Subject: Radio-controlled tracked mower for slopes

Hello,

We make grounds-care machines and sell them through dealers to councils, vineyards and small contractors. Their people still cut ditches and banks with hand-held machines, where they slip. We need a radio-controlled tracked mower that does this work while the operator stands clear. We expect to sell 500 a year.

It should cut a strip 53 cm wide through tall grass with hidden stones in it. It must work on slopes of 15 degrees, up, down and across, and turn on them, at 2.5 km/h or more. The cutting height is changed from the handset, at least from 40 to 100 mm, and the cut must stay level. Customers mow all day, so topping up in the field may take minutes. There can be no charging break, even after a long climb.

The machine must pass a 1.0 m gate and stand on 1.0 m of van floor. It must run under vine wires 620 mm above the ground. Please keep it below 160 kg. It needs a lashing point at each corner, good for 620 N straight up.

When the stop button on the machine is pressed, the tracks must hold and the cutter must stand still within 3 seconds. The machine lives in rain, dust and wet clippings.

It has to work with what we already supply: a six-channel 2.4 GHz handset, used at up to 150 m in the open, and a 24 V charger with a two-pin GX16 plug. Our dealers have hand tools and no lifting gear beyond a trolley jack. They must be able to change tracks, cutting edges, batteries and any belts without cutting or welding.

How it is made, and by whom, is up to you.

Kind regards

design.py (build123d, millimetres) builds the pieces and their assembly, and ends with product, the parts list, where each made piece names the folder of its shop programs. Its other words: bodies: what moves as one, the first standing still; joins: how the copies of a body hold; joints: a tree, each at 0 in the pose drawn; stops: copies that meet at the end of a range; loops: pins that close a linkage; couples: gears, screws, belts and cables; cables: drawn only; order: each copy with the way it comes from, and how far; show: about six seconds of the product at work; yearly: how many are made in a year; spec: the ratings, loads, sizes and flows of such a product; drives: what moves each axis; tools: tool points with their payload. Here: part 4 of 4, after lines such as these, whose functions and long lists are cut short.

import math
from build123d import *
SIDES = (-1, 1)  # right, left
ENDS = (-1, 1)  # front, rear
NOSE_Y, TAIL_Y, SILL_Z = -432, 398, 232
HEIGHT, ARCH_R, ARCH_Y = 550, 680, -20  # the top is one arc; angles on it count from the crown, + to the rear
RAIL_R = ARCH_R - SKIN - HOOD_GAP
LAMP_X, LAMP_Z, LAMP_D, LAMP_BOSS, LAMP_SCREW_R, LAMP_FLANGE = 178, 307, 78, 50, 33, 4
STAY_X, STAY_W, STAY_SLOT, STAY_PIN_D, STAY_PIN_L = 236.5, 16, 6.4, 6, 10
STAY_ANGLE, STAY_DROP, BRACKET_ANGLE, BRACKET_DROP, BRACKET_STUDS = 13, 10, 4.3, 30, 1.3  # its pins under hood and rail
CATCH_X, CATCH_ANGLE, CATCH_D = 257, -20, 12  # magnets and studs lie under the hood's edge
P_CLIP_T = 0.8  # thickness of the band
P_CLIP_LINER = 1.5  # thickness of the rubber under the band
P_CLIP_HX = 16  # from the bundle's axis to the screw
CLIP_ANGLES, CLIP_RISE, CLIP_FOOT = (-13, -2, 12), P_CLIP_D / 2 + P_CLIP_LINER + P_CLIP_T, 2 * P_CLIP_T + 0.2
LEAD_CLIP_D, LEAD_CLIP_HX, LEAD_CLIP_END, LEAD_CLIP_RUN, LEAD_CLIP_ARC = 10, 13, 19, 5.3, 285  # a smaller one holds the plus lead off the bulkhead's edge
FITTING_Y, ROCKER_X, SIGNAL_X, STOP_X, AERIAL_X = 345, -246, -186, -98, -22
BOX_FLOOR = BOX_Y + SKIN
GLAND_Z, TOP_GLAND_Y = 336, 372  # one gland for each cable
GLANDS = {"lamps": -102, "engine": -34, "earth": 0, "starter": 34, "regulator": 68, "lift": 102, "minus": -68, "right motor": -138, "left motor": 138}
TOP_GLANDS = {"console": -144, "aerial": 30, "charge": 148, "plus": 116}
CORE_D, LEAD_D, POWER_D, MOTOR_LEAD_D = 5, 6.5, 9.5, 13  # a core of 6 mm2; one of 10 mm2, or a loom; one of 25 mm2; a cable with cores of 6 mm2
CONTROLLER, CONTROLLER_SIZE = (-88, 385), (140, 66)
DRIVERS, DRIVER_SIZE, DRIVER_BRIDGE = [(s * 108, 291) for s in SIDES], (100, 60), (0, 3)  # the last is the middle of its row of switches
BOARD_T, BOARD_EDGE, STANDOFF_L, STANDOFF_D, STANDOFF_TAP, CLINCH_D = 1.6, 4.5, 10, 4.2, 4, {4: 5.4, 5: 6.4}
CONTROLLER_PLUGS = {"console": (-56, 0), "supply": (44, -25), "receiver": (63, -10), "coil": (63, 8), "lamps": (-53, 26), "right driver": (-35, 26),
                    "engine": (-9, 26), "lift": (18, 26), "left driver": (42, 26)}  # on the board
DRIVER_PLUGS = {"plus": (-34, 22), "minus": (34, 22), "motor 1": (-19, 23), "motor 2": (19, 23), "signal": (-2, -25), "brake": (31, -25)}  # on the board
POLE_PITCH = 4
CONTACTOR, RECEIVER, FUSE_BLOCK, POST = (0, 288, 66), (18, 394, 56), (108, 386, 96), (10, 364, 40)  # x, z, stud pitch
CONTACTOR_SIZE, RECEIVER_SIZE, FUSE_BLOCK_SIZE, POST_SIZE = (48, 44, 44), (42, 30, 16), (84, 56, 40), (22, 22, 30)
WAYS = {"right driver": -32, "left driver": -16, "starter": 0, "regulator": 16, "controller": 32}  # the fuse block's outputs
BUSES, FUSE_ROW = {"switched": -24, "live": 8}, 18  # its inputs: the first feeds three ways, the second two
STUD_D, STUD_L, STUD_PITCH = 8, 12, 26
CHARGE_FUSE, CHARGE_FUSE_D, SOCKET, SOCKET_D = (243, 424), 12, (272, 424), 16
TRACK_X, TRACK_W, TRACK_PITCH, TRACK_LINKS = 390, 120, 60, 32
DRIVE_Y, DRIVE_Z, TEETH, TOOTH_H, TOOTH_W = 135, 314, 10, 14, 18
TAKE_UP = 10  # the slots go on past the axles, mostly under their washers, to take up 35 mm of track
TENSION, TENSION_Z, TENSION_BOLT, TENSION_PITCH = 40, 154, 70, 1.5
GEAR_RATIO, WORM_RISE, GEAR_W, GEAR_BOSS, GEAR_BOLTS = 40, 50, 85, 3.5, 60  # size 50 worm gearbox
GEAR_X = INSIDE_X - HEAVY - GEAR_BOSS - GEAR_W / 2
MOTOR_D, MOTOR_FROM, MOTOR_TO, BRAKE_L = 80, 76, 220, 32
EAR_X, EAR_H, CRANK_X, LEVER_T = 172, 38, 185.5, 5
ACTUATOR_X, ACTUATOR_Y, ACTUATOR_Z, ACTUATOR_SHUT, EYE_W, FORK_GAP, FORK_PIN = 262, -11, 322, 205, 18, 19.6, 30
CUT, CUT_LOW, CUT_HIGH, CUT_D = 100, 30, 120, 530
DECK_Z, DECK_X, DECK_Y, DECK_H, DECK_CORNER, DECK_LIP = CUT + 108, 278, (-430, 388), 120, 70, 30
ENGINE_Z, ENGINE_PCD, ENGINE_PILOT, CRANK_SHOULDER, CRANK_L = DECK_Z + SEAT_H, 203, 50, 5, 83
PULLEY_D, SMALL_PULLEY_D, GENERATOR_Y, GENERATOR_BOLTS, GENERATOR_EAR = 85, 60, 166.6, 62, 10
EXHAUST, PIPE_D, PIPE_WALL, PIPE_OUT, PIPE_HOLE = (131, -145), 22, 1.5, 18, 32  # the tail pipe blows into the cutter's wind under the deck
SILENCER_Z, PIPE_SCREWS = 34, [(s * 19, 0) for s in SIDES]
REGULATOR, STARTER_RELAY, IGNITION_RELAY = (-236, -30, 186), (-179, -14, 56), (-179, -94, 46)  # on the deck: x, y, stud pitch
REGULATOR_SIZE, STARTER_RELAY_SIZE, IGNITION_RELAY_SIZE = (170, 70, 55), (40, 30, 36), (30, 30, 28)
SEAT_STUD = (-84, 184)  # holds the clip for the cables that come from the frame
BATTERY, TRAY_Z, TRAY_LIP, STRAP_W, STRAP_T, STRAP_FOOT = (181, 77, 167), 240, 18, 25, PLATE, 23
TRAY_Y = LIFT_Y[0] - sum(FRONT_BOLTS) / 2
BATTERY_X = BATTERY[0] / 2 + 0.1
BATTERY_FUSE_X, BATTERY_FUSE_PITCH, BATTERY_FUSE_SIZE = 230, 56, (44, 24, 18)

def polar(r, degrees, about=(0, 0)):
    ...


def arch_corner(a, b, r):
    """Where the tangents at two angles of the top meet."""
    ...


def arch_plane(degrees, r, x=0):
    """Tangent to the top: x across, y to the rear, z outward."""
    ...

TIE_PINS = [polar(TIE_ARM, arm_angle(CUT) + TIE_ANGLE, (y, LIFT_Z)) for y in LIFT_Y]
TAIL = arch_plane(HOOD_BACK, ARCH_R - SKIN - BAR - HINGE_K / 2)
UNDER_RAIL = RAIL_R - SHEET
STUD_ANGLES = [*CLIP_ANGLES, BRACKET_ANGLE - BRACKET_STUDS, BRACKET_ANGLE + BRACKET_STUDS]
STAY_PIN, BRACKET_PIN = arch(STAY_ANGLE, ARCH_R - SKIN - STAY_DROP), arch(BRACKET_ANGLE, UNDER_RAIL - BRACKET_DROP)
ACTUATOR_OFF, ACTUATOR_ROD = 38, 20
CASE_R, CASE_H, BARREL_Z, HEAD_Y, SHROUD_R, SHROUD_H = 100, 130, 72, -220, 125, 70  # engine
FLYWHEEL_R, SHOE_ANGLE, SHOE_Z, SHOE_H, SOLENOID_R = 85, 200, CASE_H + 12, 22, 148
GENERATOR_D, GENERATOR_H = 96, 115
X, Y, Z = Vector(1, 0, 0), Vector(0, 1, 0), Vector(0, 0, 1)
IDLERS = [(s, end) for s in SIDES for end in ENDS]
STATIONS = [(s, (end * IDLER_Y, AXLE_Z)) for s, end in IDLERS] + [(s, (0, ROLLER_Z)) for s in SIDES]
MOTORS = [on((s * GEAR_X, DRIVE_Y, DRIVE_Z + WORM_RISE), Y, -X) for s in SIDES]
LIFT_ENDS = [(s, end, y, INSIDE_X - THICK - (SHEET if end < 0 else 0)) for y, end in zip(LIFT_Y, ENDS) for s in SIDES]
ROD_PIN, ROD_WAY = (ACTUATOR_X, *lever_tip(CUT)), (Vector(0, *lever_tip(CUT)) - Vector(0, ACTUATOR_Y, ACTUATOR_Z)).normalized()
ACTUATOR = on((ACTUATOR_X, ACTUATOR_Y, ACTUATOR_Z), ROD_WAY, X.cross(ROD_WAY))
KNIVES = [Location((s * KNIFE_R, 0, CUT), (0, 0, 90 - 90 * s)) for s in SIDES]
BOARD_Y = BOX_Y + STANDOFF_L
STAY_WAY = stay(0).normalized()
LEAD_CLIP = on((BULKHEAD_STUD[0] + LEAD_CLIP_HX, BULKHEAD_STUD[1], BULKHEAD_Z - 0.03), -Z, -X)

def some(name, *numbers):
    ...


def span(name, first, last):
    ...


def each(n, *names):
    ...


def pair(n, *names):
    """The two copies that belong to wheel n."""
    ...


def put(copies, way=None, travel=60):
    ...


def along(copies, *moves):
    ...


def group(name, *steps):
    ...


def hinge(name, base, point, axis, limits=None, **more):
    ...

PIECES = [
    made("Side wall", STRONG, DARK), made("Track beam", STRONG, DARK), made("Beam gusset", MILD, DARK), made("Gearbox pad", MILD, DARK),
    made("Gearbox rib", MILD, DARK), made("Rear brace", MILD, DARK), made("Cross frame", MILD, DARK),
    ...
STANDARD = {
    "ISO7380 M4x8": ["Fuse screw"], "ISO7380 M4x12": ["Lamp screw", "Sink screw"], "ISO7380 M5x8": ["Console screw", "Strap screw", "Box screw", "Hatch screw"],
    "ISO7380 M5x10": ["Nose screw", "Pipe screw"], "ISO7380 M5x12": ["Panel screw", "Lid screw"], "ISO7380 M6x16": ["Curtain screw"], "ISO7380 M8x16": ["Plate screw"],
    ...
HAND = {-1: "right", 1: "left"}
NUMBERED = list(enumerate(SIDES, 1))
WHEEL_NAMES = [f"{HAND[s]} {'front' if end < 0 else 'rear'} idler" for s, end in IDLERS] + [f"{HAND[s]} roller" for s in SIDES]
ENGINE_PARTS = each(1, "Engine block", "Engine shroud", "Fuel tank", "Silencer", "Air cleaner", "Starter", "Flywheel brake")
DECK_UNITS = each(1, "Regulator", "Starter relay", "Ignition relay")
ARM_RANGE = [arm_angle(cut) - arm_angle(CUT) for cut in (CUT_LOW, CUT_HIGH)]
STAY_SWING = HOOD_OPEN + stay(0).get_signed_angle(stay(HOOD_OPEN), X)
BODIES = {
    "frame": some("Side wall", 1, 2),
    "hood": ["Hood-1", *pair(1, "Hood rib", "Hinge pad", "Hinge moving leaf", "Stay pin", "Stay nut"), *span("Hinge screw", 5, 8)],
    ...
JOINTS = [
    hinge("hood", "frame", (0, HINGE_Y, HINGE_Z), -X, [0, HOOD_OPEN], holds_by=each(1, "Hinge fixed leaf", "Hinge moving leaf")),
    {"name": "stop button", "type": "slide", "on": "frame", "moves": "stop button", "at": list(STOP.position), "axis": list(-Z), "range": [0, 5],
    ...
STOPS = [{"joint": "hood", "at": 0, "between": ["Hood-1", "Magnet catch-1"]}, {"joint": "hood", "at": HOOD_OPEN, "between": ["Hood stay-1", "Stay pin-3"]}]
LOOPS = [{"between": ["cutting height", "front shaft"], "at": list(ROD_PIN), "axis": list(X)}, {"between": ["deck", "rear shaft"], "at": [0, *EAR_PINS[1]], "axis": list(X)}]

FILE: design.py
COUPLES = [{"follows": "generator", "drive": "cutter", "between": each(1, "Generator rotor", "Crank pulley"), "belt": "V-belt-1"}]
DRIVES = [
    {"joint": "cutting height", "by": each(1, "Actuator case", "Actuator rod"), "rated": 1500, "peak": 2000, "speed": 6, "brake": True},
    {"joint": "cutter", "by": each(1, "Engine block", "Crankshaft"), "rated": 12, "peak": 14, "speed": 19800, "brake": True},
]
for n, s in NUMBERED:
    track, rotor, tie, knife, prop = (f"{HAND[s]} {part}" for part in ("track", "rotor", "tie rod", "knife", "stay"))
    BODIES |= {track: each(n, "Sprocket", "Gear output", "Sprocket key", "End washer", "Sprocket bolt"), rotor: each(n, "Motor rotor"),
               tie: [f"Tie rod-{n}", *some("Pivot screw", n + 4, n + 6)], knife: each(n, "Knife"), prop: each(n, "Hood stay")}
    JOINTS += [hinge(track, "frame", (s * TRACK_X, DRIVE_Y, DRIVE_Z), X), hinge(rotor, "frame", MOTORS[n - 1].position, Y),
               hinge(tie, "front shaft", (s * CRANK_X, *TIE_PINS[0]), -X, ARM_RANGE), hinge(prop, "hood", (s * STAY_X, *STAY_PIN), X, [0, STAY_SWING]),
               hinge(knife, "cutter", KNIVES[n - 1].position, Z, holds_by="load")]  # the load is the knife's own spin, which flings it out
    LOOPS += [{"between": [tie, "rear shaft"], "at": [s * CRANK_X, *TIE_PINS[1]], "axis": list(X)},
              {"between": [prop, "frame"], "type": "slot", "at": [s * STAY_X, *BRACKET_PIN], "axis": list(X), "along": list(STAY_WAY)}]
    COUPLES += [{"follows": rotor, "drive": track, "ratio": GEAR_RATIO, "between": each(n, "Motor rotor", "Gear output"), "unit": True}]
    DRIVES += [{"joint": track, "by": each(n, "Track motor", "Motor rotor"), "rated": 53, "peak": 100, "speed": 470, "brake": True}]
for n, (name, (s, yz)) in enumerate(zip(WHEEL_NAMES, STATIONS), 1):
    wheel_copy, side = f"Idler-{n}" if n <= 4 else f"Roller-{n - 4}", SIDES.index(s) + 1
    BODIES[name] = [wheel_copy, f"Circlip-{n}", *pair(n, "Bearing outer ring")]
    carrier, centre = "frame", (s * TRACK_X, *yz)
    if n <= 4:
        carrier, adjuster, inward, a_mm = name.replace("idler", "tensioner"), name.replace("idler", "adjuster"), Y * -IDLERS[n - 1][1], 360 / TENSION_PITCH
        # The lock nut is slackened and stays by its lug, and the axle's bolts are slackened before the yoke slides
        BODIES |= {carrier: [*each(n, "Yoke back", "Axle"), *pair(n, "Yoke arm", "Bearing inner ring", "Wheel spacer", "Axle washer", "Axle bolt")], adjuster: each(n, "Tension bolt")}
        JOINTS += [{"name": adjuster, "type": "screw", "on": "frame", "moves": adjuster, "at": [s * TRACK_X, 0, TENSION_Z], "axis": list(inward), "pitch": TENSION_PITCH,
                    "range": [-TAKE_UP * a_mm, (TENSION_BOLT - TAKE_UP) * a_mm], "comes_out": True, "after": {carrier: -TAKE_UP}},
                   {"name": carrier, "type": "slide", "on": "frame", "moves": carrier, "at": list(centre), "axis": list(inward), "range": [-TAKE_UP, TENSION], "after": {adjuster: TENSION * a_mm},
                    "holds_by": [f"Axle washer-{2 * n}", f"Track beam-{side}"]}]
        STOPS += [{"joint": carrier, "at": -TAKE_UP, "between": [f"Axle bolt-{2 * n}", f"Track beam-{side}"]}, {"joint": carrier, "at": TENSION, "between": each(n, "Yoke back", "Tension lug")}]
    JOINTS += [hinge(name, carrier, centre, X)]
    COUPLES += [{"follows": name, "drive": f"{HAND[s]} track", "between": [wheel_copy, f"Sprocket-{side}"], "belt": f"Track-{side}"}]

JOINS = [[a, b, "weld"] for a, b in [
    *[(f"Side wall-{n}", other) for n, s in NUMBERED for other in
      (*each(1, "Rear panel", "Bulkhead", "Cross frame", "Battery tray", f"{HAND[s].title()} rail"), *each(n, "Track beam", "Gearbox pad", "Rear brace"), *pair(n, "Corner lug", "Gearbox rib"))],
    ("Side wall-2", "Actuator bracket-1"), *[("Rear panel-1", brace) for brace in pair(1, "Rear brace")], *[("Bulkhead-1", block) for block in pair(1, "Hinge block")],
    *[("Bulkhead-1", rail) for rail in each(1, "Right rail", "Left rail")],
    *[(f"Gearbox pad-{n}", other) for n in (1, 2) for other in pair(n, "Gearbox rib")],
    *[(f"Track beam-{n}", other) for n in (1, 2) for other in pair(n, "Tension lug", "Beam gusset")], *[each(n, "Side panel", "Panel rim") for n in (1, 2)],
    *[("Nose-1", tab) for tab in pair(1, "Nose tab")], *[("Hood-1", other) for other in pair(1, "Hood rib", "Hinge pad")], *[each(n, "Hood rib", "Hinge pad") for n in (1, 2)],
    *[(shell, end) for shell in each(1, "Control box", "Box flange") for end in pair(1, "Box end")], each(1, "Control box", "Box flange"),
    *[(f"Lift shaft-{n}", arm_copy) for n in (1, 2) for arm_copy in pair(n, "Bell crank")], *[("Lift shaft-1", lever) for lever in pair(1, "Actuator lever")],
    *[(f"Yoke back-{n}", arm_copy) for n in range(1, 5) for arm_copy in pair(n, "Yoke arm")],
    *[("Actuator bracket-1", spacer) for spacer in pair(1, "Eye spacer")], *[each(n, "Stay bracket", "Weld nut") for n in (1, 2)], each(1, "Tail pipe", "Pipe flange"),
    *[("Deck-1", other) for other in ("Cutter ring-1", *span("Deck ear", 1, 4), *pair(1, "Chain guard"))]]]
PLATES = pair(1, "Front bearing plate", "Rear bearing plate")
JOINS += [[a, b, "press"] for a, b in [
    *[(copy, "Rear panel-1") for copy in span("Rear nut", 1, 13)], *[(copy, "Console-1") for copy in pair(1, "Console nut")], each(1, "Bulkhead stud", "Bulkhead"),
    *[(copy, f"Nose tab-{n}") for n in (1, 2) for copy in pair(n, "Nose nut")], *[(copy, "Deck-1") for copy in span("Hatch nut", 1, 6) + span("Deck stud", 1, 6)], ("Deck stud-7", "Engine seat-1"),
    *[(copy, f"{HAND[s].title()} rail-1") for n, s in NUMBERED for copy in span("Rail stud", 5 * n - 4, 5 * n)],
    *[(copy, "Battery tray-1") for copy in pair(1, "Tray nut") + span("Fuse nut", 1, 4)], *[(copy, "Control box-1") for copy in span("Standoff", 1, 12) + span("Box stud", 1, 8)],
    *zip(span("Shaft bush", 1, 4), PLATES), *[(f"Pivot bush-{n + k}", f"Bell crank-{n}") for n in range(1, 5) for k in (0, 4)],
    *[(ring, BODIES[name][0]) for n, name in enumerate(WHEEL_NAMES, 1) for ring in pair(n, "Bearing outer ring")]]]
JOINS += [["Main switch-1", "Console-1", "snap"], ["Lid gasket-1", "Box lid-1", "glue"], *[[copy, "Battery strap-1", "glue"] for copy in span("Battery cushion", 1, 4)],
          *[[*each(n, "Lamp lens", "Lamp housing"), "glue"] for n in (1, 2)]]


def outward(angle):
    return arch_plane(angle, RAIL_R).z_dir


# The frame, nose, hood, side panels, box, deck and yokes are welded and then coated before anything is screwed to them
FRAME_STEPS = [
    group("rear panel", put(["Rear panel-1"]), put(span("Rear nut", 1, 13), -Y)), group("bulkhead", put(["Bulkhead-1"]), put(["Bulkhead stud-1"], Z, 20), put(pair(1, "Hinge block"), -Y)),
    put(["Side wall-1"]), put(["@rear panel"], X), put(["@bulkhead"], X), put(["Cross frame-1"], X), put(["Side wall-2"], X),
    *[step for n, s in NUMBERED for step in (
        put(each(n, "Gearbox pad", "Rear brace"), X * -s), put(pair(n, "Gearbox rib"), X * -s),
        group(f"{HAND[s]} rail", put([f"{HAND[s].title()} rail-1"]), *[put([f"Rail stud-{k}"], outward(angle), 20) for k, angle in enumerate(STUD_ANGLES, 5 * n - 4)]),
        put([f"@{HAND[s]} rail"], Z),
        group(f"{HAND[s]} beam", put(each(n, "Track beam")), put(pair(n, "Beam gusset"), -Z, 80), put(pair(n, "Tension lug"), Z)),
        put([f"@{HAND[s]} beam"], X * s), put(pair(n, "Corner lug"), X * s))],
    group("fork", put(["Actuator bracket-1"]), put(pair(1, "Eye spacer"), -Z, 40)), put(["@fork"], -Z, 300),
    group("tray", put(["Battery tray-1"]), put(pair(1, "Tray nut") + span("Fuse nut", 1, 4), -Z)), put(["@tray"], -Z, 400),
    *[step for n, s in NUMBERED for step in (
        group(f"{HAND[s]} panel", put(each(n, "Side panel")), put(each(n, "Panel rim"), X * s)), along([f"@{HAND[s]} panel"], X * (-90 * s), Y * -40, Z * 300),
        put(pair(n, "Panel screw"), X * s), put(pair(n, "Panel nut"), X * -s, 20))],
    put(pair(1, "Magnet catch"), outward(CATCH_ANGLE)), put(span("Thin nut", 2, 3), -outward(CATCH_ANGLE), 20),
    *[along(each(3 * n - 3 + k, "P-clip band", "P-clip liner"), outward(angle) * -20, X * (-100 * s), Z * 100) for n, s in NUMBERED for k, angle in enumerate(CLIP_ANGLES, 1)],
    *[group(f"{HAND[s]} bracket", put(each(n, "Stay bracket")), put(each(n, "Weld nut"), X * s, 20)) for n, s in NUMBERED],
    *[along([f"@{HAND[s]} bracket"], outward(BRACKET_ANGLE) * -20, X * (-100 * s), Z * 100) for n, s in NUMBERED],
    *[put(some("Stud nut", k, k + 5), -outward(angle), 12) for k, angle in enumerate(STUD_ANGLES, 1)],
    put(each(1, "Lead clip band", "Lead clip liner"), -Z, 30), put(["Bulkhead nut-1"], -Z, 20),
    put(each(1, "Charge fuse", "Charging socket"), Y), put(["Thin nut-4", "Socket nut-1"], -Y, 45),
    *[step for n, s in NUMBERED for step in (
        along(each(n, "Gear case", "Gear output", "Track motor", "Motor rotor", "Motor brake"), X * (-125 * s), Z * -350), put(span("Gearbox bolt", 4 * n - 3, 4 * n), X * s))],
]
CONSOLE_STEPS = [
    group("console", put(["Console-1"]), put(pair(1, "Console nut"), Y, 20), put(each(1, "Stop guard", "Aerial", "Main switch"), Z),
          put(each(1, "Stop button body", "Stop button head"), Z), put(each(1, "Running lamp body", "Running lamp lens"), Z),
          put([*span("Fixing nut", 1, 2), "Thin nut-1"], -Z)),
    put(["@console"], Z, 120), put(span("Console screw", 1, 3), Y), put(span("Console screw", 4, 5), -Y, 30),
]
LIFT_STEPS = [
    *[group(f"bearing {n}", put([plate]), put(each(n, "Shaft bush"), X * -end[0], 20)) for n, (plate, end) in enumerate(zip(PLATES, LIFT_ENDS), 1)],
    *[group(f"{name} shaft", put(each(k, "Lift shaft")), *[step for n, s in NUMBERED for step in (
        put([f"Bell crank-{2 * k - 2 + n}"], X * s, 150), put(some("Pivot bush", 2 * k - 2 + n, 2 * k + 2 + n), X * -s, 20))],
        *fittings, *[put([f"@bearing {2 * k - 2 + n}"], X * s) for n, s in NUMBERED])
      for k, name, fittings in (
          (1, "front", [put(["Actuator lever-1"], X, 90), put(["Actuator lever-2"], X), put(each(1, "Actuator case", "Actuator rod"), Z),
                        put(["Fork pin-1"], -X, 45), put(["Fork washer-1"], X, 16), put(["Fork nut-1"], X, 16)]),
          (2, "rear", [put(pair(1, "Tie rod"), Z), *[put([f"Pivot screw-{n + 6}"], X * s, 30) for n, s in NUMBERED]]))],
    put(["@rear shaft"], -Z, 400), *[put(some("Plate screw", 4 * n - 1, 4 * n), X * s) for n, s in NUMBERED],
    along(["@front shaft"], Z * 30, Y * -650), *[put(some("Plate screw", 4 * n - 3, 4 * n - 2), X * s) for n, s in NUMBERED],
    put(["Eye bolt-1"], X, 100), put(["Eye nut-1"], -X, 20), *[put([f"Pivot screw-{n + 4}"], X * s, 30) for n, s in NUMBERED],
    put(each(1, "Battery fuse", "Lamp plug"), Z), put(span("Fuse screw", 1, 4), Z), put(["Battery-1"], Z, 300), put(["Battery-2"], Z, 300),
    group("strap", put(["Battery strap-1"]), put(pair(1, "Battery cushion"), -Z, 200), *[put([f"Battery cushion-{n + 2}"], X * -s) for n, s in NUMBERED]),
    put(["@strap"], Z, 300), put(pair(1, "Strap screw"), Z, 300),
]
NOSE_STEPS = [  # the batteries are changed with the nose off
    *[group(f"{HAND[s]} tab", put(each(n, "Nose tab")), put(pair(n, "Nose nut"), X * -s)) for n, s in NUMBERED],
    group("nose", put(["Nose-1"]), *[put([f"@{HAND[s]} tab"], Y) for s in SIDES], *[put(each(n, "Lamp housing", "Lamp lens"), -Y) for n in (1, 2)],
          put(span("Lamp screw", 1, 6), -Y), put(span("Lamp nut", 1, 6), Y, 20)),
    put(["@nose"], -Y, 200), *[put(pair(n, "Nose screw"), X * s) for n, s in NUMBERED],
]


def wheel_steps(n):
    (s, (y, z)), name = STATIONS[n - 1], WHEEL_NAMES[n - 1]
    out, way = X * s, Y * math.copysign(1, y) if y else -Z
    inner, outer = (each(k, "Bearing inner ring", "Bearing outer ring") for k in (2 * n - 1, 2 * n))
    return [*([group(f"{name} yoke", put(each(n, "Yoke back")), put(pair(n, "Yoke arm"), way))] if y else []),
            group(name, put(BODIES[name][:1]), put(inner, out), put([f"Wheel spacer-{2 * n - 1}"], out), put(outer, out), put(each(n, "Circlip"), out),
                  *([put([f"@{name} yoke"], -way, 120)] if y else []), put(each(n, "Axle"), -out, 130), put([f"Wheel spacer-{2 * n}"], out)),
            put([f"@{name}"], way, 200),
            *[put(each(k, part), side, 40) for k, side in ((2 * n - 1, out), (2 * n, -out)) for part in ("Axle washer", "Axle bolt")],
            *([group(f"{name} bolt", put(each(n, "Tension bolt")), put(each(n, "Tension nut"), way, 70)), put([f"@{name} bolt"], -way, 56)] if y else [])]


DECK_STEPS = [
    group("pipe", put(["Pipe flange-1"]), put(["Tail pipe-1"], -Z)),
    group("power unit", put(["Engine seat-1"]), put(["Deck stud-7"], -Z), put(each(7, "P-clip band", "P-clip liner"), Z), put(["Deck nut-7"], Z),
          put(each(1, "Generator case", "Generator rotor"), Z), put(pair(1, "Generator bolt"), -Z), put(pair(1, "Generator washer"), Z), put(pair(1, "Generator nut"), Z),
          put([*ENGINE_PARTS, "Crankshaft-1"], Z, 220), put(span("Engine bolt", 1, 3), -Z), put(["@pipe"], -Z), put(pair(1, "Pipe screw"), -Z),
          put(["Crank key-1"], X, 20), put(["Crank pulley-1"], -Z, 90), {"put": ["V-belt-1"], "in_place": "wound"}),
    group("disc", put(["Cutter disc-1"]), *[put(pair(1, part), -Z) for part in ("Knife", "Knife bush", "Knife bolt")], put(pair(1, "Knife washer"), Z), put(pair(1, "Knife nut"), Z)),
    group("deck", put(["Deck-1"]), put(span("Hatch nut", 1, 6), Z), put(span("Deck stud", 1, 6), -Z), put(["Cutter ring-1"], -Z, 130), put(span("Deck ear", 1, 4), Z), put(pair(1, "Chain guard"), -Z),
          *[put(copies, Y * end) for n, end in enumerate(ENDS, 1) for copies in (each(n, "Curtain"), each(n, "Curtain strip"), span("Curtain screw", 5 * n - 4, 5 * n))],
          *[put(span("Curtain nut", 5 * n - 4, 5 * n), Y * -end, 20) for n, end in enumerate(ENDS, 1)], put(DECK_UNITS, Z), put(span("Deck nut", 1, 6), Z),
          put(["@power unit"], Z, 100), put(span("Seat bolt", 1, 6), -Z), put(span("Seat nut", 1, 6), Z, 16), put(pair(1, "Belt hatch"), -Z, 130), put(span("Hatch screw", 1, 6), -Z),
          put(["Blade adapter-1"], -Z, 130), put(["@disc"], -Z), put(span("Disc bolt", 1, 4), -Z), put(["End washer-3"], -Z), put(["Blade bolt-1"], -Z, 110)),
    put(["@deck"], -Z, 520), *[put(some("Pivot screw", n, n + 2), X * s, 150) for n, s in NUMBERED],
]
TRACK_STEPS = [step for n, s in NUMBERED for step in (
    put(each(n, "Sprocket key"), Z), *[put(each(n, part), X * s) for part in ("Sprocket", "End washer", "Sprocket bolt")], {"put": each(n, "Track"), "in_place": "wound"})]
ROOF_GLANDS, FLOOR_GLANDS = (1, 2, 3, 10), (*range(4, 10), 11)
BOX_STEPS = [
    group("control box", put(["Control box-1"]), put(span("Standoff", 1, 12) + span("Box stud", 1, 8), -Y),
          *[put(each(n, "Box end"), X * s) for n, s in NUMBERED], put(["Box flange-1"], Y),
          put(some("Gland seal", *FLOOR_GLANDS) + pair(1, "Motor gland seal"), -Y), put([*span("Cable gland", 4, 9), "Power gland-2", *pair(1, "Motor gland")], -Y),
          put(some("Gland nut", *FLOOR_GLANDS) + pair(1, "Motor gland nut"), Y, 90),
          put(pair(1, "Heat bar"), Y, 90), put(pair(1, "Heat sink"), -Y), put(span("Sink screw", 1, 4), -Y), put(pair(1, "Thermal pad"), Y, 90),
          put([*each(1, "Controller board", "Contactor", "Receiver", "Negative post"), *pair(1, "Driver board")], Y, 90),
          put(span("Board screw", 1, 12) + pair(1, "Bridge screw") + span("Unit nut", 1, 6), Y, 90)),
    put(["@control box"], Y, 120), put(pair(1, "Box screw"), Y),
    put(some("Gland seal", *ROOF_GLANDS), Z, 90), put([*span("Cable gland", 1, 3), "Power gland-1"], Z, 90), along(some("Gland nut", *ROOF_GLANDS), Z * -14, Y * 60),
    put(["Fuse block-1"], Y, 90), put(span("Unit nut", 7, 8), Y, 90),
    group("lid", put(["Box lid-1"]), put(["Lid gasket-1"], -Y), put(span("Lid spacer", 1, 8), -Y)), put(["@lid"], Y), put(span("Lid screw", 1, 8), Y),
]
HOOD_STEPS = [
    group("hood", put(["Hood-1"]), put(pair(1, "Hood rib"), -Z), put(pair(1, "Hinge pad"), -TAIL.z_dir),
          *[put(each(n, "Hinge fixed leaf", "Hinge moving leaf"), -TAIL.z_dir) for n in (1, 2)], put(span("Hinge screw", 5, 8), -TAIL.z_dir),
          *[put(each(n, part), X * (s * way), 30) for n, s in NUMBERED for part, way in (("Hood stay", 1), ("Stay pin", 1), ("Stay nut", -1))]),
    put(["@hood"], Z, 120),
    *[step for n, s in NUMBERED for step in (along(pair(n, "Hinge screw"), Y * -60, X * (-100 * s), Z * -500), put([f"Stay pin-{n + 2}"], X * -s, 30))],
]


def cable(d, *corners, finish="black rubber"):
    """Laid through corners (x, y, z), or (x, y, z, body) off the frame; each is rounded to a little over three diameters."""
    points, bodies = [Vector(*c[:3]) for c in corners], [c[3] if len(c) > 3 else "frame" for c in corners]
    ways = [(b - a).normalized() for a, b in zip(points, points[1:])]
    through = [(bodies[0], points[0], ways[0])]
    for body, point, a, b in zip(bodies[1:], points[1:], ways, ways[1:]):
        back = 3.1 * d * math.tan(math.radians(a.get_angle(b)) / 2)
        through += [(body, point - a * back, a), (body, point + b * back, b)]
    through += [(bodies[-1], points[-1], ways[-1])]
    return {"d": d, "finish": finish, "through": [[body, list(point), list(way)] for body, point, way in through]}


def plug(board_at, place, depth, pole=0):
    """From a plug on a board out to a depth in the box."""
    x, z = board_at[0] + place[0] + pole * POLE_PITCH / 2, board_at[1] - place[1]
    return [(x, BOARD_Y + BOARD_T, z), (x, depth, z)]


def controller(name, depth):
    return plug(CONTROLLER, CONTROLLER_PLUGS[name], depth)


def gland(name, depth, front):
    """From a depth in the box out through a gland in its floor."""
    return [(GLANDS[name], depth, GLAND_Z), (GLANDS[name], front, GLAND_Z)]


def way(name, depth=TOP_GLAND_Y):
    """The lug on one of the fuse block's outputs."""
    return FUSE_BLOCK[0] + WAYS[name], depth, FUSE_BLOCK[1] - FUSE_ROW


def bus(name, depth):
    return FUSE_BLOCK[0] + BUSES[name], depth, FUSE_BLOCK[1] + FUSE_ROW


def negative(depth):
    """A lug on the negative post."""
    return POST[0], depth, POST[1]


def to_deck(name, depth, crown, place):
    """Out of a gland, over a free arch and through the clip on the engine seat. The arch flattens as the deck goes down, so that neither grip is pulled."""
    x, z = SEAT_STUD[0] - P_CLIP_HX + place[0] * LEAD_D / 2, ENGINE_Z + CLIP_RISE + place[1] * LEAD_D / 2
    leg = SEAT_STUD[1] + 31 - place[1] * LEAD_D / 2
    return [*gland(name, depth, 280), *decked((GLANDS[name] - 15, 238, crown), (x, leg, crown), (x, leg, z), (x, SEAT_STUD[1] - 24, z))]


def decked(*corners):
    return [(*corner, "deck") for corner in corners]


def loom(x, clips=len(CLIP_ANGLES)):
    """Toward the nose through the clips under a rail."""
    angles = [CLIP_ANGLES[-1] + 10, *CLIP_ANGLES[::-1], CLIP_ANGLES[0] - 10]
    return [(x, *arch_corner(a, b, UNDER_RAIL - CLIP_RISE)) for a, b in zip(angles, angles[1:clips + 2])]


def unit(place, size, depth, aside=(0, 0)):
    """From the top of a module out to a depth in the box."""
    x, z = place[0] + aside[0], place[1] + aside[1]
    return [(x, BOX_FLOOR + size[2], z), (x, depth, z)]


LIVE, CROSS_Z, ROOF_Z = "#b02020 rubber", 424, 470
INNER, OUTER = (CATCH_X + P_CLIP_HX + k / 2 for k in (-POWER_D, LEAD_D))  # a loom and a battery lead lie side by side in each clip
LEAD_X, LEAD_Z = LEAD_CLIP.position.X, LEAD_CLIP.position.Z - LEAD_CLIP_D / 2 - P_CLIP_LINER - P_CLIP_T
STUD_IN, STUD_OUT = ((CONTACTOR[0], BOX_FLOOR + CONTACTOR_SIZE[2] + 7, CONTACTOR[1] + k * STUD_PITCH / 2) for k in (-1, 1))
POLE_X, POLE_Y, POLE_Z = BATTERY_X + BATTERY[0] / 2 - 5, TRAY_Y + BATTERY[1] / 2 - 11, TRAY_Z + BATTERY[2] - 8
LAMP_Y, LIFT_LEAD = NOSE_Y + 8.5, (ACTUATOR * Pos(-ACTUATOR_OFF, 0, 102)).position
FUSE_IN, FUSE_OUT = ((BATTERY_FUSE_X, TRAY_Y + k * 14) for k in (1, -1))
PLUG_IN, PLUG_OUT = ((-BATTERY_FUSE_X, TRAY_Y + k * 14) for k in (1, -1))  # the lamps' lead, from the frame and to the nose
FUSE_TOP, HEAD_X = TRAY_Z + BATTERY_FUSE_SIZE[2], REGULATOR[0] + REGULATOR_SIZE[1] / 2
RELAY_IN, RELAY_OUT = ((STARTER_RELAY[0], STARTER_RELAY[1] + k * STUD_PITCH / 2, DECK_Z + STARTER_RELAY_SIZE[2] + 8) for k in (1, -1))
RELAY_X, RELAY_TOP, EARTH = STARTER_RELAY[0] + STARTER_RELAY_SIZE[1] / 2, DECK_Z + IGNITION_RELAY_SIZE[2], (*polar(CASE_R, 130), ENGINE_Z + 13)
SOLENOID, MOTOR_BOX = polar(SOLENOID_R, SHOE_ANGLE), (DRIVE_Y + MOTOR_FROM + 22, DRIVE_Z + WORM_RISE + MOTOR_D / 2 + 10)
CABLES = [
    # battery: plus through the main fuse to the live bus, over the contactor to the switched bus; minus to the post; and the link between the two
    cable(POWER_D, (POLE_X, POLE_Y, POLE_Z), (FUSE_IN[0], POLE_Y, POLE_Z), (*FUSE_IN, FUSE_TOP), finish=LIVE),
    cable(POWER_D, (*FUSE_OUT, FUSE_TOP), (*FUSE_OUT, 330), (OUTER, FUSE_OUT[1], CROSS_Z), *loom(OUTER)[::-1], (LEAD_X, 255, LEAD_Z), (LEAD_X, TOP_GLAND_Y, LEAD_Z),
          (LEAD_X - 25, TOP_GLAND_Y, ROOF_Z + 8), (TOP_GLANDS["plus"], TOP_GLAND_Y, ROOF_Z + 8), bus("live", TOP_GLAND_Y), finish=LIVE),
    cable(POWER_D, bus("live", 386), STUD_IN, finish=LIVE), cable(POWER_D, STUD_OUT, bus("switched", 386), finish=LIVE),
    cable(POWER_D, negative(370), *gland("minus", 370, 262), (GLANDS["minus"] - 20, 240, CROSS_Z + 20), (-OUTER, 236, CROSS_Z + 20), *loom(-OUTER), (-OUTER, POLE_Y, POLE_Z), (-POLE_X, POLE_Y, POLE_Z)),
    cable(POWER_D, (-5, POLE_Y, POLE_Z), (5, POLE_Y, POLE_Z), finish=LIVE),
    # generator, regulator, starter, and their common earth
    cable(MOTOR_LEAD_D, *decked((-GENERATOR_D / 2, GENERATOR_Y, 336), (-130, GENERATOR_Y, 336), (-165, 40, 250), (HEAD_X, 40, 250))),
    cable(LEAD_D, way("regulator"), *to_deck("regulator", TOP_GLAND_Y, 421, (-1, -1)), *decked((-150, 100, 250), (HEAD_X, 46, 226)), finish=LIVE),
    cable(LEAD_D, way("starter"), *to_deck("starter", TOP_GLAND_Y, 414, (-1, 1)), *decked((-150, 60, 274), RELAY_IN), finish=LIVE),
    cable(LEAD_D, *decked(RELAY_OUT, (-148, -10, 290)), finish=LIVE),
    cable(LEAD_D, negative(360), *to_deck("earth", 360, 407, (1, 1)), *decked(EARTH)),
    cable(LEAD_D, *decked(EARTH, (-130, 78, 254), (HEAD_X, 32, 222))),
    # the engine's loom, from one part to the next: starter relay, ignition relay, then brake, throttle and magneto
    cable(LEAD_D, *controller("engine", 357), *to_deck("engine", 357, 400, (1, -1)), *decked((-130, 104, 256), (-140, 70, 232), (-140, 24, 228), (RELAY_X, 0, 228))),
    cable(4, *decked((RELAY_X - 6, STARTER_RELAY[1] - 20, 228), (RELAY_X - 6, IGNITION_RELAY[1] + 15, 228))),
    cable(4, *decked((RELAY_X - 6, IGNITION_RELAY[1] + 8, RELAY_TOP), (RELAY_X - 6, IGNITION_RELAY[1] + 8, 262), (*SOLENOID, 300), (*SOLENOID, ENGINE_Z + SHOE_Z - 6))),
    cable(4, *decked((RELAY_X - 6, IGNITION_RELAY[1] - 8, RELAY_TOP), (-150, IGNITION_RELAY[1] - 8, 288))),
    cable(3, *decked((RELAY_X - 6, IGNITION_RELAY[1], RELAY_TOP), (RELAY_X - 6, IGNITION_RELAY[1], 256), (-80, -80, 280), (-80, -80, ENGINE_Z + CASE_H))),
    # charging socket: through its own fuse to the controller's way
    cable(4, (SOCKET[0], TAIL_Y - 14, SOCKET[1]), (SOCKET[0], 350, SOCKET[1]), (CHARGE_FUSE[0], 350, CHARGE_FUSE[1]), (CHARGE_FUSE[0], TAIL_Y - 25, CHARGE_FUSE[1])),
    cable(LEAD_D, (CHARGE_FUSE[0], 378, CHARGE_FUSE[1] + CHARGE_FUSE_D / 2), (CHARGE_FUSE[0], 378, 466), (196, 356, 466), (TOP_GLANDS["charge"], TOP_GLAND_Y, 466), (TOP_GLANDS["charge"], TOP_GLAND_Y, 410)),
    cable(3, (TOP_GLANDS["charge"], TOP_GLAND_Y, 410), way("controller"), finish=LIVE),
    cable(3, (TOP_GLANDS["charge"], TOP_GLAND_Y, 410), (TOP_GLANDS["charge"] + 4, TOP_GLAND_Y - 2, 386), (40, TOP_GLAND_Y - 2, 386), negative(378)),
    # controller: supply, coil, receiver, aerial and the console's loom
    cable(3, *plug(CONTROLLER, CONTROLLER_PLUGS["supply"], 396, -1), way("controller", 396), way("controller"), finish=LIVE),
    cable(3, *plug(CONTROLLER, CONTROLLER_PLUGS["supply"], 378, 1), negative(378)),
    cable(3, *controller("coil", 386), *unit(CONTACTOR, CONTACTOR_SIZE, 386, (-17, 0))[::-1]),
    cable(3, *controller("receiver", 356), *unit(RECEIVER, RECEIVER_SIZE, 356, (-12, -4))[::-1]),
    cable(LEAD_D, (AERIAL_X + 5.5, FITTING_Y + 2.5, 477), (TOP_GLANDS["aerial"], TOP_GLAND_Y, 477), *unit(RECEIVER, RECEIVER_SIZE, TOP_GLAND_Y, (TOP_GLANDS["aerial"] - RECEIVER[0], 0))[::-1]),
    cable(LEAD_D, *controller("console", TOP_GLAND_Y), (TOP_GLANDS["console"], TOP_GLAND_Y, ROOF_Z), (STOP_X - 9.5, FITTING_Y + 5.5, ROOF_Z)),
    cable(4, (STOP_X - 11, FITTING_Y, 466), (SIGNAL_X + 11, FITTING_Y, 466)),
    cable(4, (SIGNAL_X - 11, FITTING_Y, 466), (ROCKER_X + 9, FITTING_Y + 5, 466)),
    cable(LEAD_D, *controller("lamps", 366), *gland("lamps", 366, 276), (GLANDS["lamps"], 262, CROSS_Z + 4), (-200, 220, CROSS_Z + 8), (-INNER, 200, CROSS_Z + 30), *loom(-INNER)[1:], (-INNER, -370, 420), (*PLUG_IN, 330), (*PLUG_IN, FUSE_TOP)),
    cable(LEAD_D, (*PLUG_OUT, FUSE_TOP), (*PLUG_OUT, 355), (-250, LAMP_Y, 355),
          (-250, LAMP_Y, LAMP_Z), (-LAMP_X - LAMP_BOSS / 2, LAMP_Y, LAMP_Z)),
    cable(LEAD_D, (LAMP_BOSS / 2 - LAMP_X, LAMP_Y, LAMP_Z), (LAMP_X - LAMP_BOSS / 2, LAMP_Y, LAMP_Z)),
    # lift
    cable(LEAD_D, *controller("lift", 396), *gland("lift", 396, 276), (GLANDS["lift"], 262, CROSS_Z + 4), (200, 220, CROSS_Z + 8), (INNER, 200, CROSS_Z + 30), *loom(INNER, 2)[1:], (ACTUATOR_X, -170, 430),
          (*(LIFT_LEAD + ROD_WAY * 24), "actuator"), (*LIFT_LEAD, "actuator")),
]
for s, driver_at, plus, minus in zip(SIDES, DRIVERS, (366, 384), (376, 364)):
    lead, name = f"{HAND[s]} motor", f"{HAND[s]} driver"
    CABLES += [
        cable(CORE_D, way(name, min(plus + 4, 377)), *plug(driver_at, DRIVER_PLUGS["plus"], plus)[::-1], finish=LIVE),
        cable(CORE_D, negative(minus), *plug(driver_at, DRIVER_PLUGS["minus"], minus)[::-1]),
        cable(4, *controller(name, 391), *plug(driver_at, DRIVER_PLUGS["signal"], 391)[::-1]),
        *[cable(d, *plug(driver_at, DRIVER_PLUGS[core], depth), *[(GLANDS[lead] + u, y, GLAND_Z + v) for y in (depth, BOX_FLOOR)])
          for core, d, depth, u, v in (("motor 1", CORE_D, 356, -2.7, -1.5), ("motor 2", CORE_D, 356, 2.7, -1.5), ("brake", 3, 348, 0, 3))],
        cable(MOTOR_LEAD_D, *gland(lead, BOX_FLOOR, 250), (s * 150, MOTOR_BOX[0], MOTOR_BOX[1]), (s * (GEAR_X - 17), *MOTOR_BOX)),
    ]

product = {
    "name": "Radio-controlled tracked mower, 53 cm",
    "yearly": 500,
    "pieces": {**{name: piece for entry in PIECES for name, piece in entry.items()}, **{name: {"bought": size} for size, names in STANDARD.items() for name in names}},
    "bodies": BODIES,
    "joins": JOINS,
    "joints": JOINTS,
    "stops": STOPS,
    "loops": LOOPS,
    "couples": COUPLES,
    "drives": DRIVES,
    "tools": [{"on": "Cutter disc-1", "at": [0, 0, CUT], "payload_kg": 0}],
    # Rails: 24 V from two 20 Ah batteries, by 25 mm2 through the 125 A main fuse beside them, to the fuse block's live bus.
    # Live bus: the generator's regulator (28 V, 50 A; 60 A fuse, 10 mm2), and the controller (7 A; 10 A fuse, 1.5 mm2), which the main switch feeds and which
    # makes 5 V and 3.3 V. The charging socket joins the controller's way through a 7.5 A fuse.
    # Switched bus, behind the 150 A contactor: each driver board (31 A, limited to 60 A; 50 A fuse, 6 mm2), and the starter with its relay (60 A fuse, 10 mm2).
    # Track motors and their brakes: each driver board's bridge and brake output, by one cable of 2 x 6 and 2 x 0.75 mm2.
    # ARMED, 24 V 5 A, comes through the stop button by the console's loom. It alone feeds the contactor's coil, the drivers' gates, the track brakes' coils, the lift's
    # bridge (3 A), both relays and the flywheel brake's solenoid. Without it all three brakes close, and the ignition relay's rest contact earths the magneto.
    # Lamps, running lamp, relays, solenoid and contactor coil: the controller's low-side outputs. Tilt sensor: on the controller. Receiver: 5 V and one serial line.
    # Engine: one loom for relays, solenoid, throttle servo and oil temperature; starter and regulator return by a 10 mm2 earth from the crankcase.
    # For travel and loading, a handset switch makes the controller drop the ignition relay and the solenoid alone; the tracks stay armed.
    "cables": CABLES,
    "order": [*FRAME_STEPS, *BOX_STEPS, *CONSOLE_STEPS, *LIFT_STEPS, *NOSE_STEPS, *HOOD_STEPS,
              *[step for n in range(1, 7) for step in wheel_steps(n)], *DECK_STEPS, *TRACK_STEPS],
    "show": [{"move": {"cutting height": -70, "cutter": 720}, "seconds": 1.5},
             {"move": {"right track": 360, "left track": 360, "cutter": 2160}, "seconds": 2, "steady": True},
             {"move": {"right track": 540, "left track": 180, "cutter": 2880}, "seconds": 1, "steady": True},
             {"move": {"cutting height": 15, "hood": 70}, "seconds": 1.5}],
    "spec": {"size": [900, 830, HEIGHT], "grams": 126000, "volts": 24,
             "flows": [{"of": "exhaust gas", "bar": 0.02, "in": [*EXHAUST, ENGINE_Z + SILENCER_Z + 10], "out": [*EXHAUST, DECK_Z - PIPE_OUT + 5], "bore": 18}],
             "loads": [*[{"joint": f"{HAND[s]} track", "newton_metres": 100} for s in SIDES], {"joint": "cutter", "newton_metres": 14},
                       {"on": "Corner lug-1", "newtons": 620, "way": [0, 0, 1]}]},
}
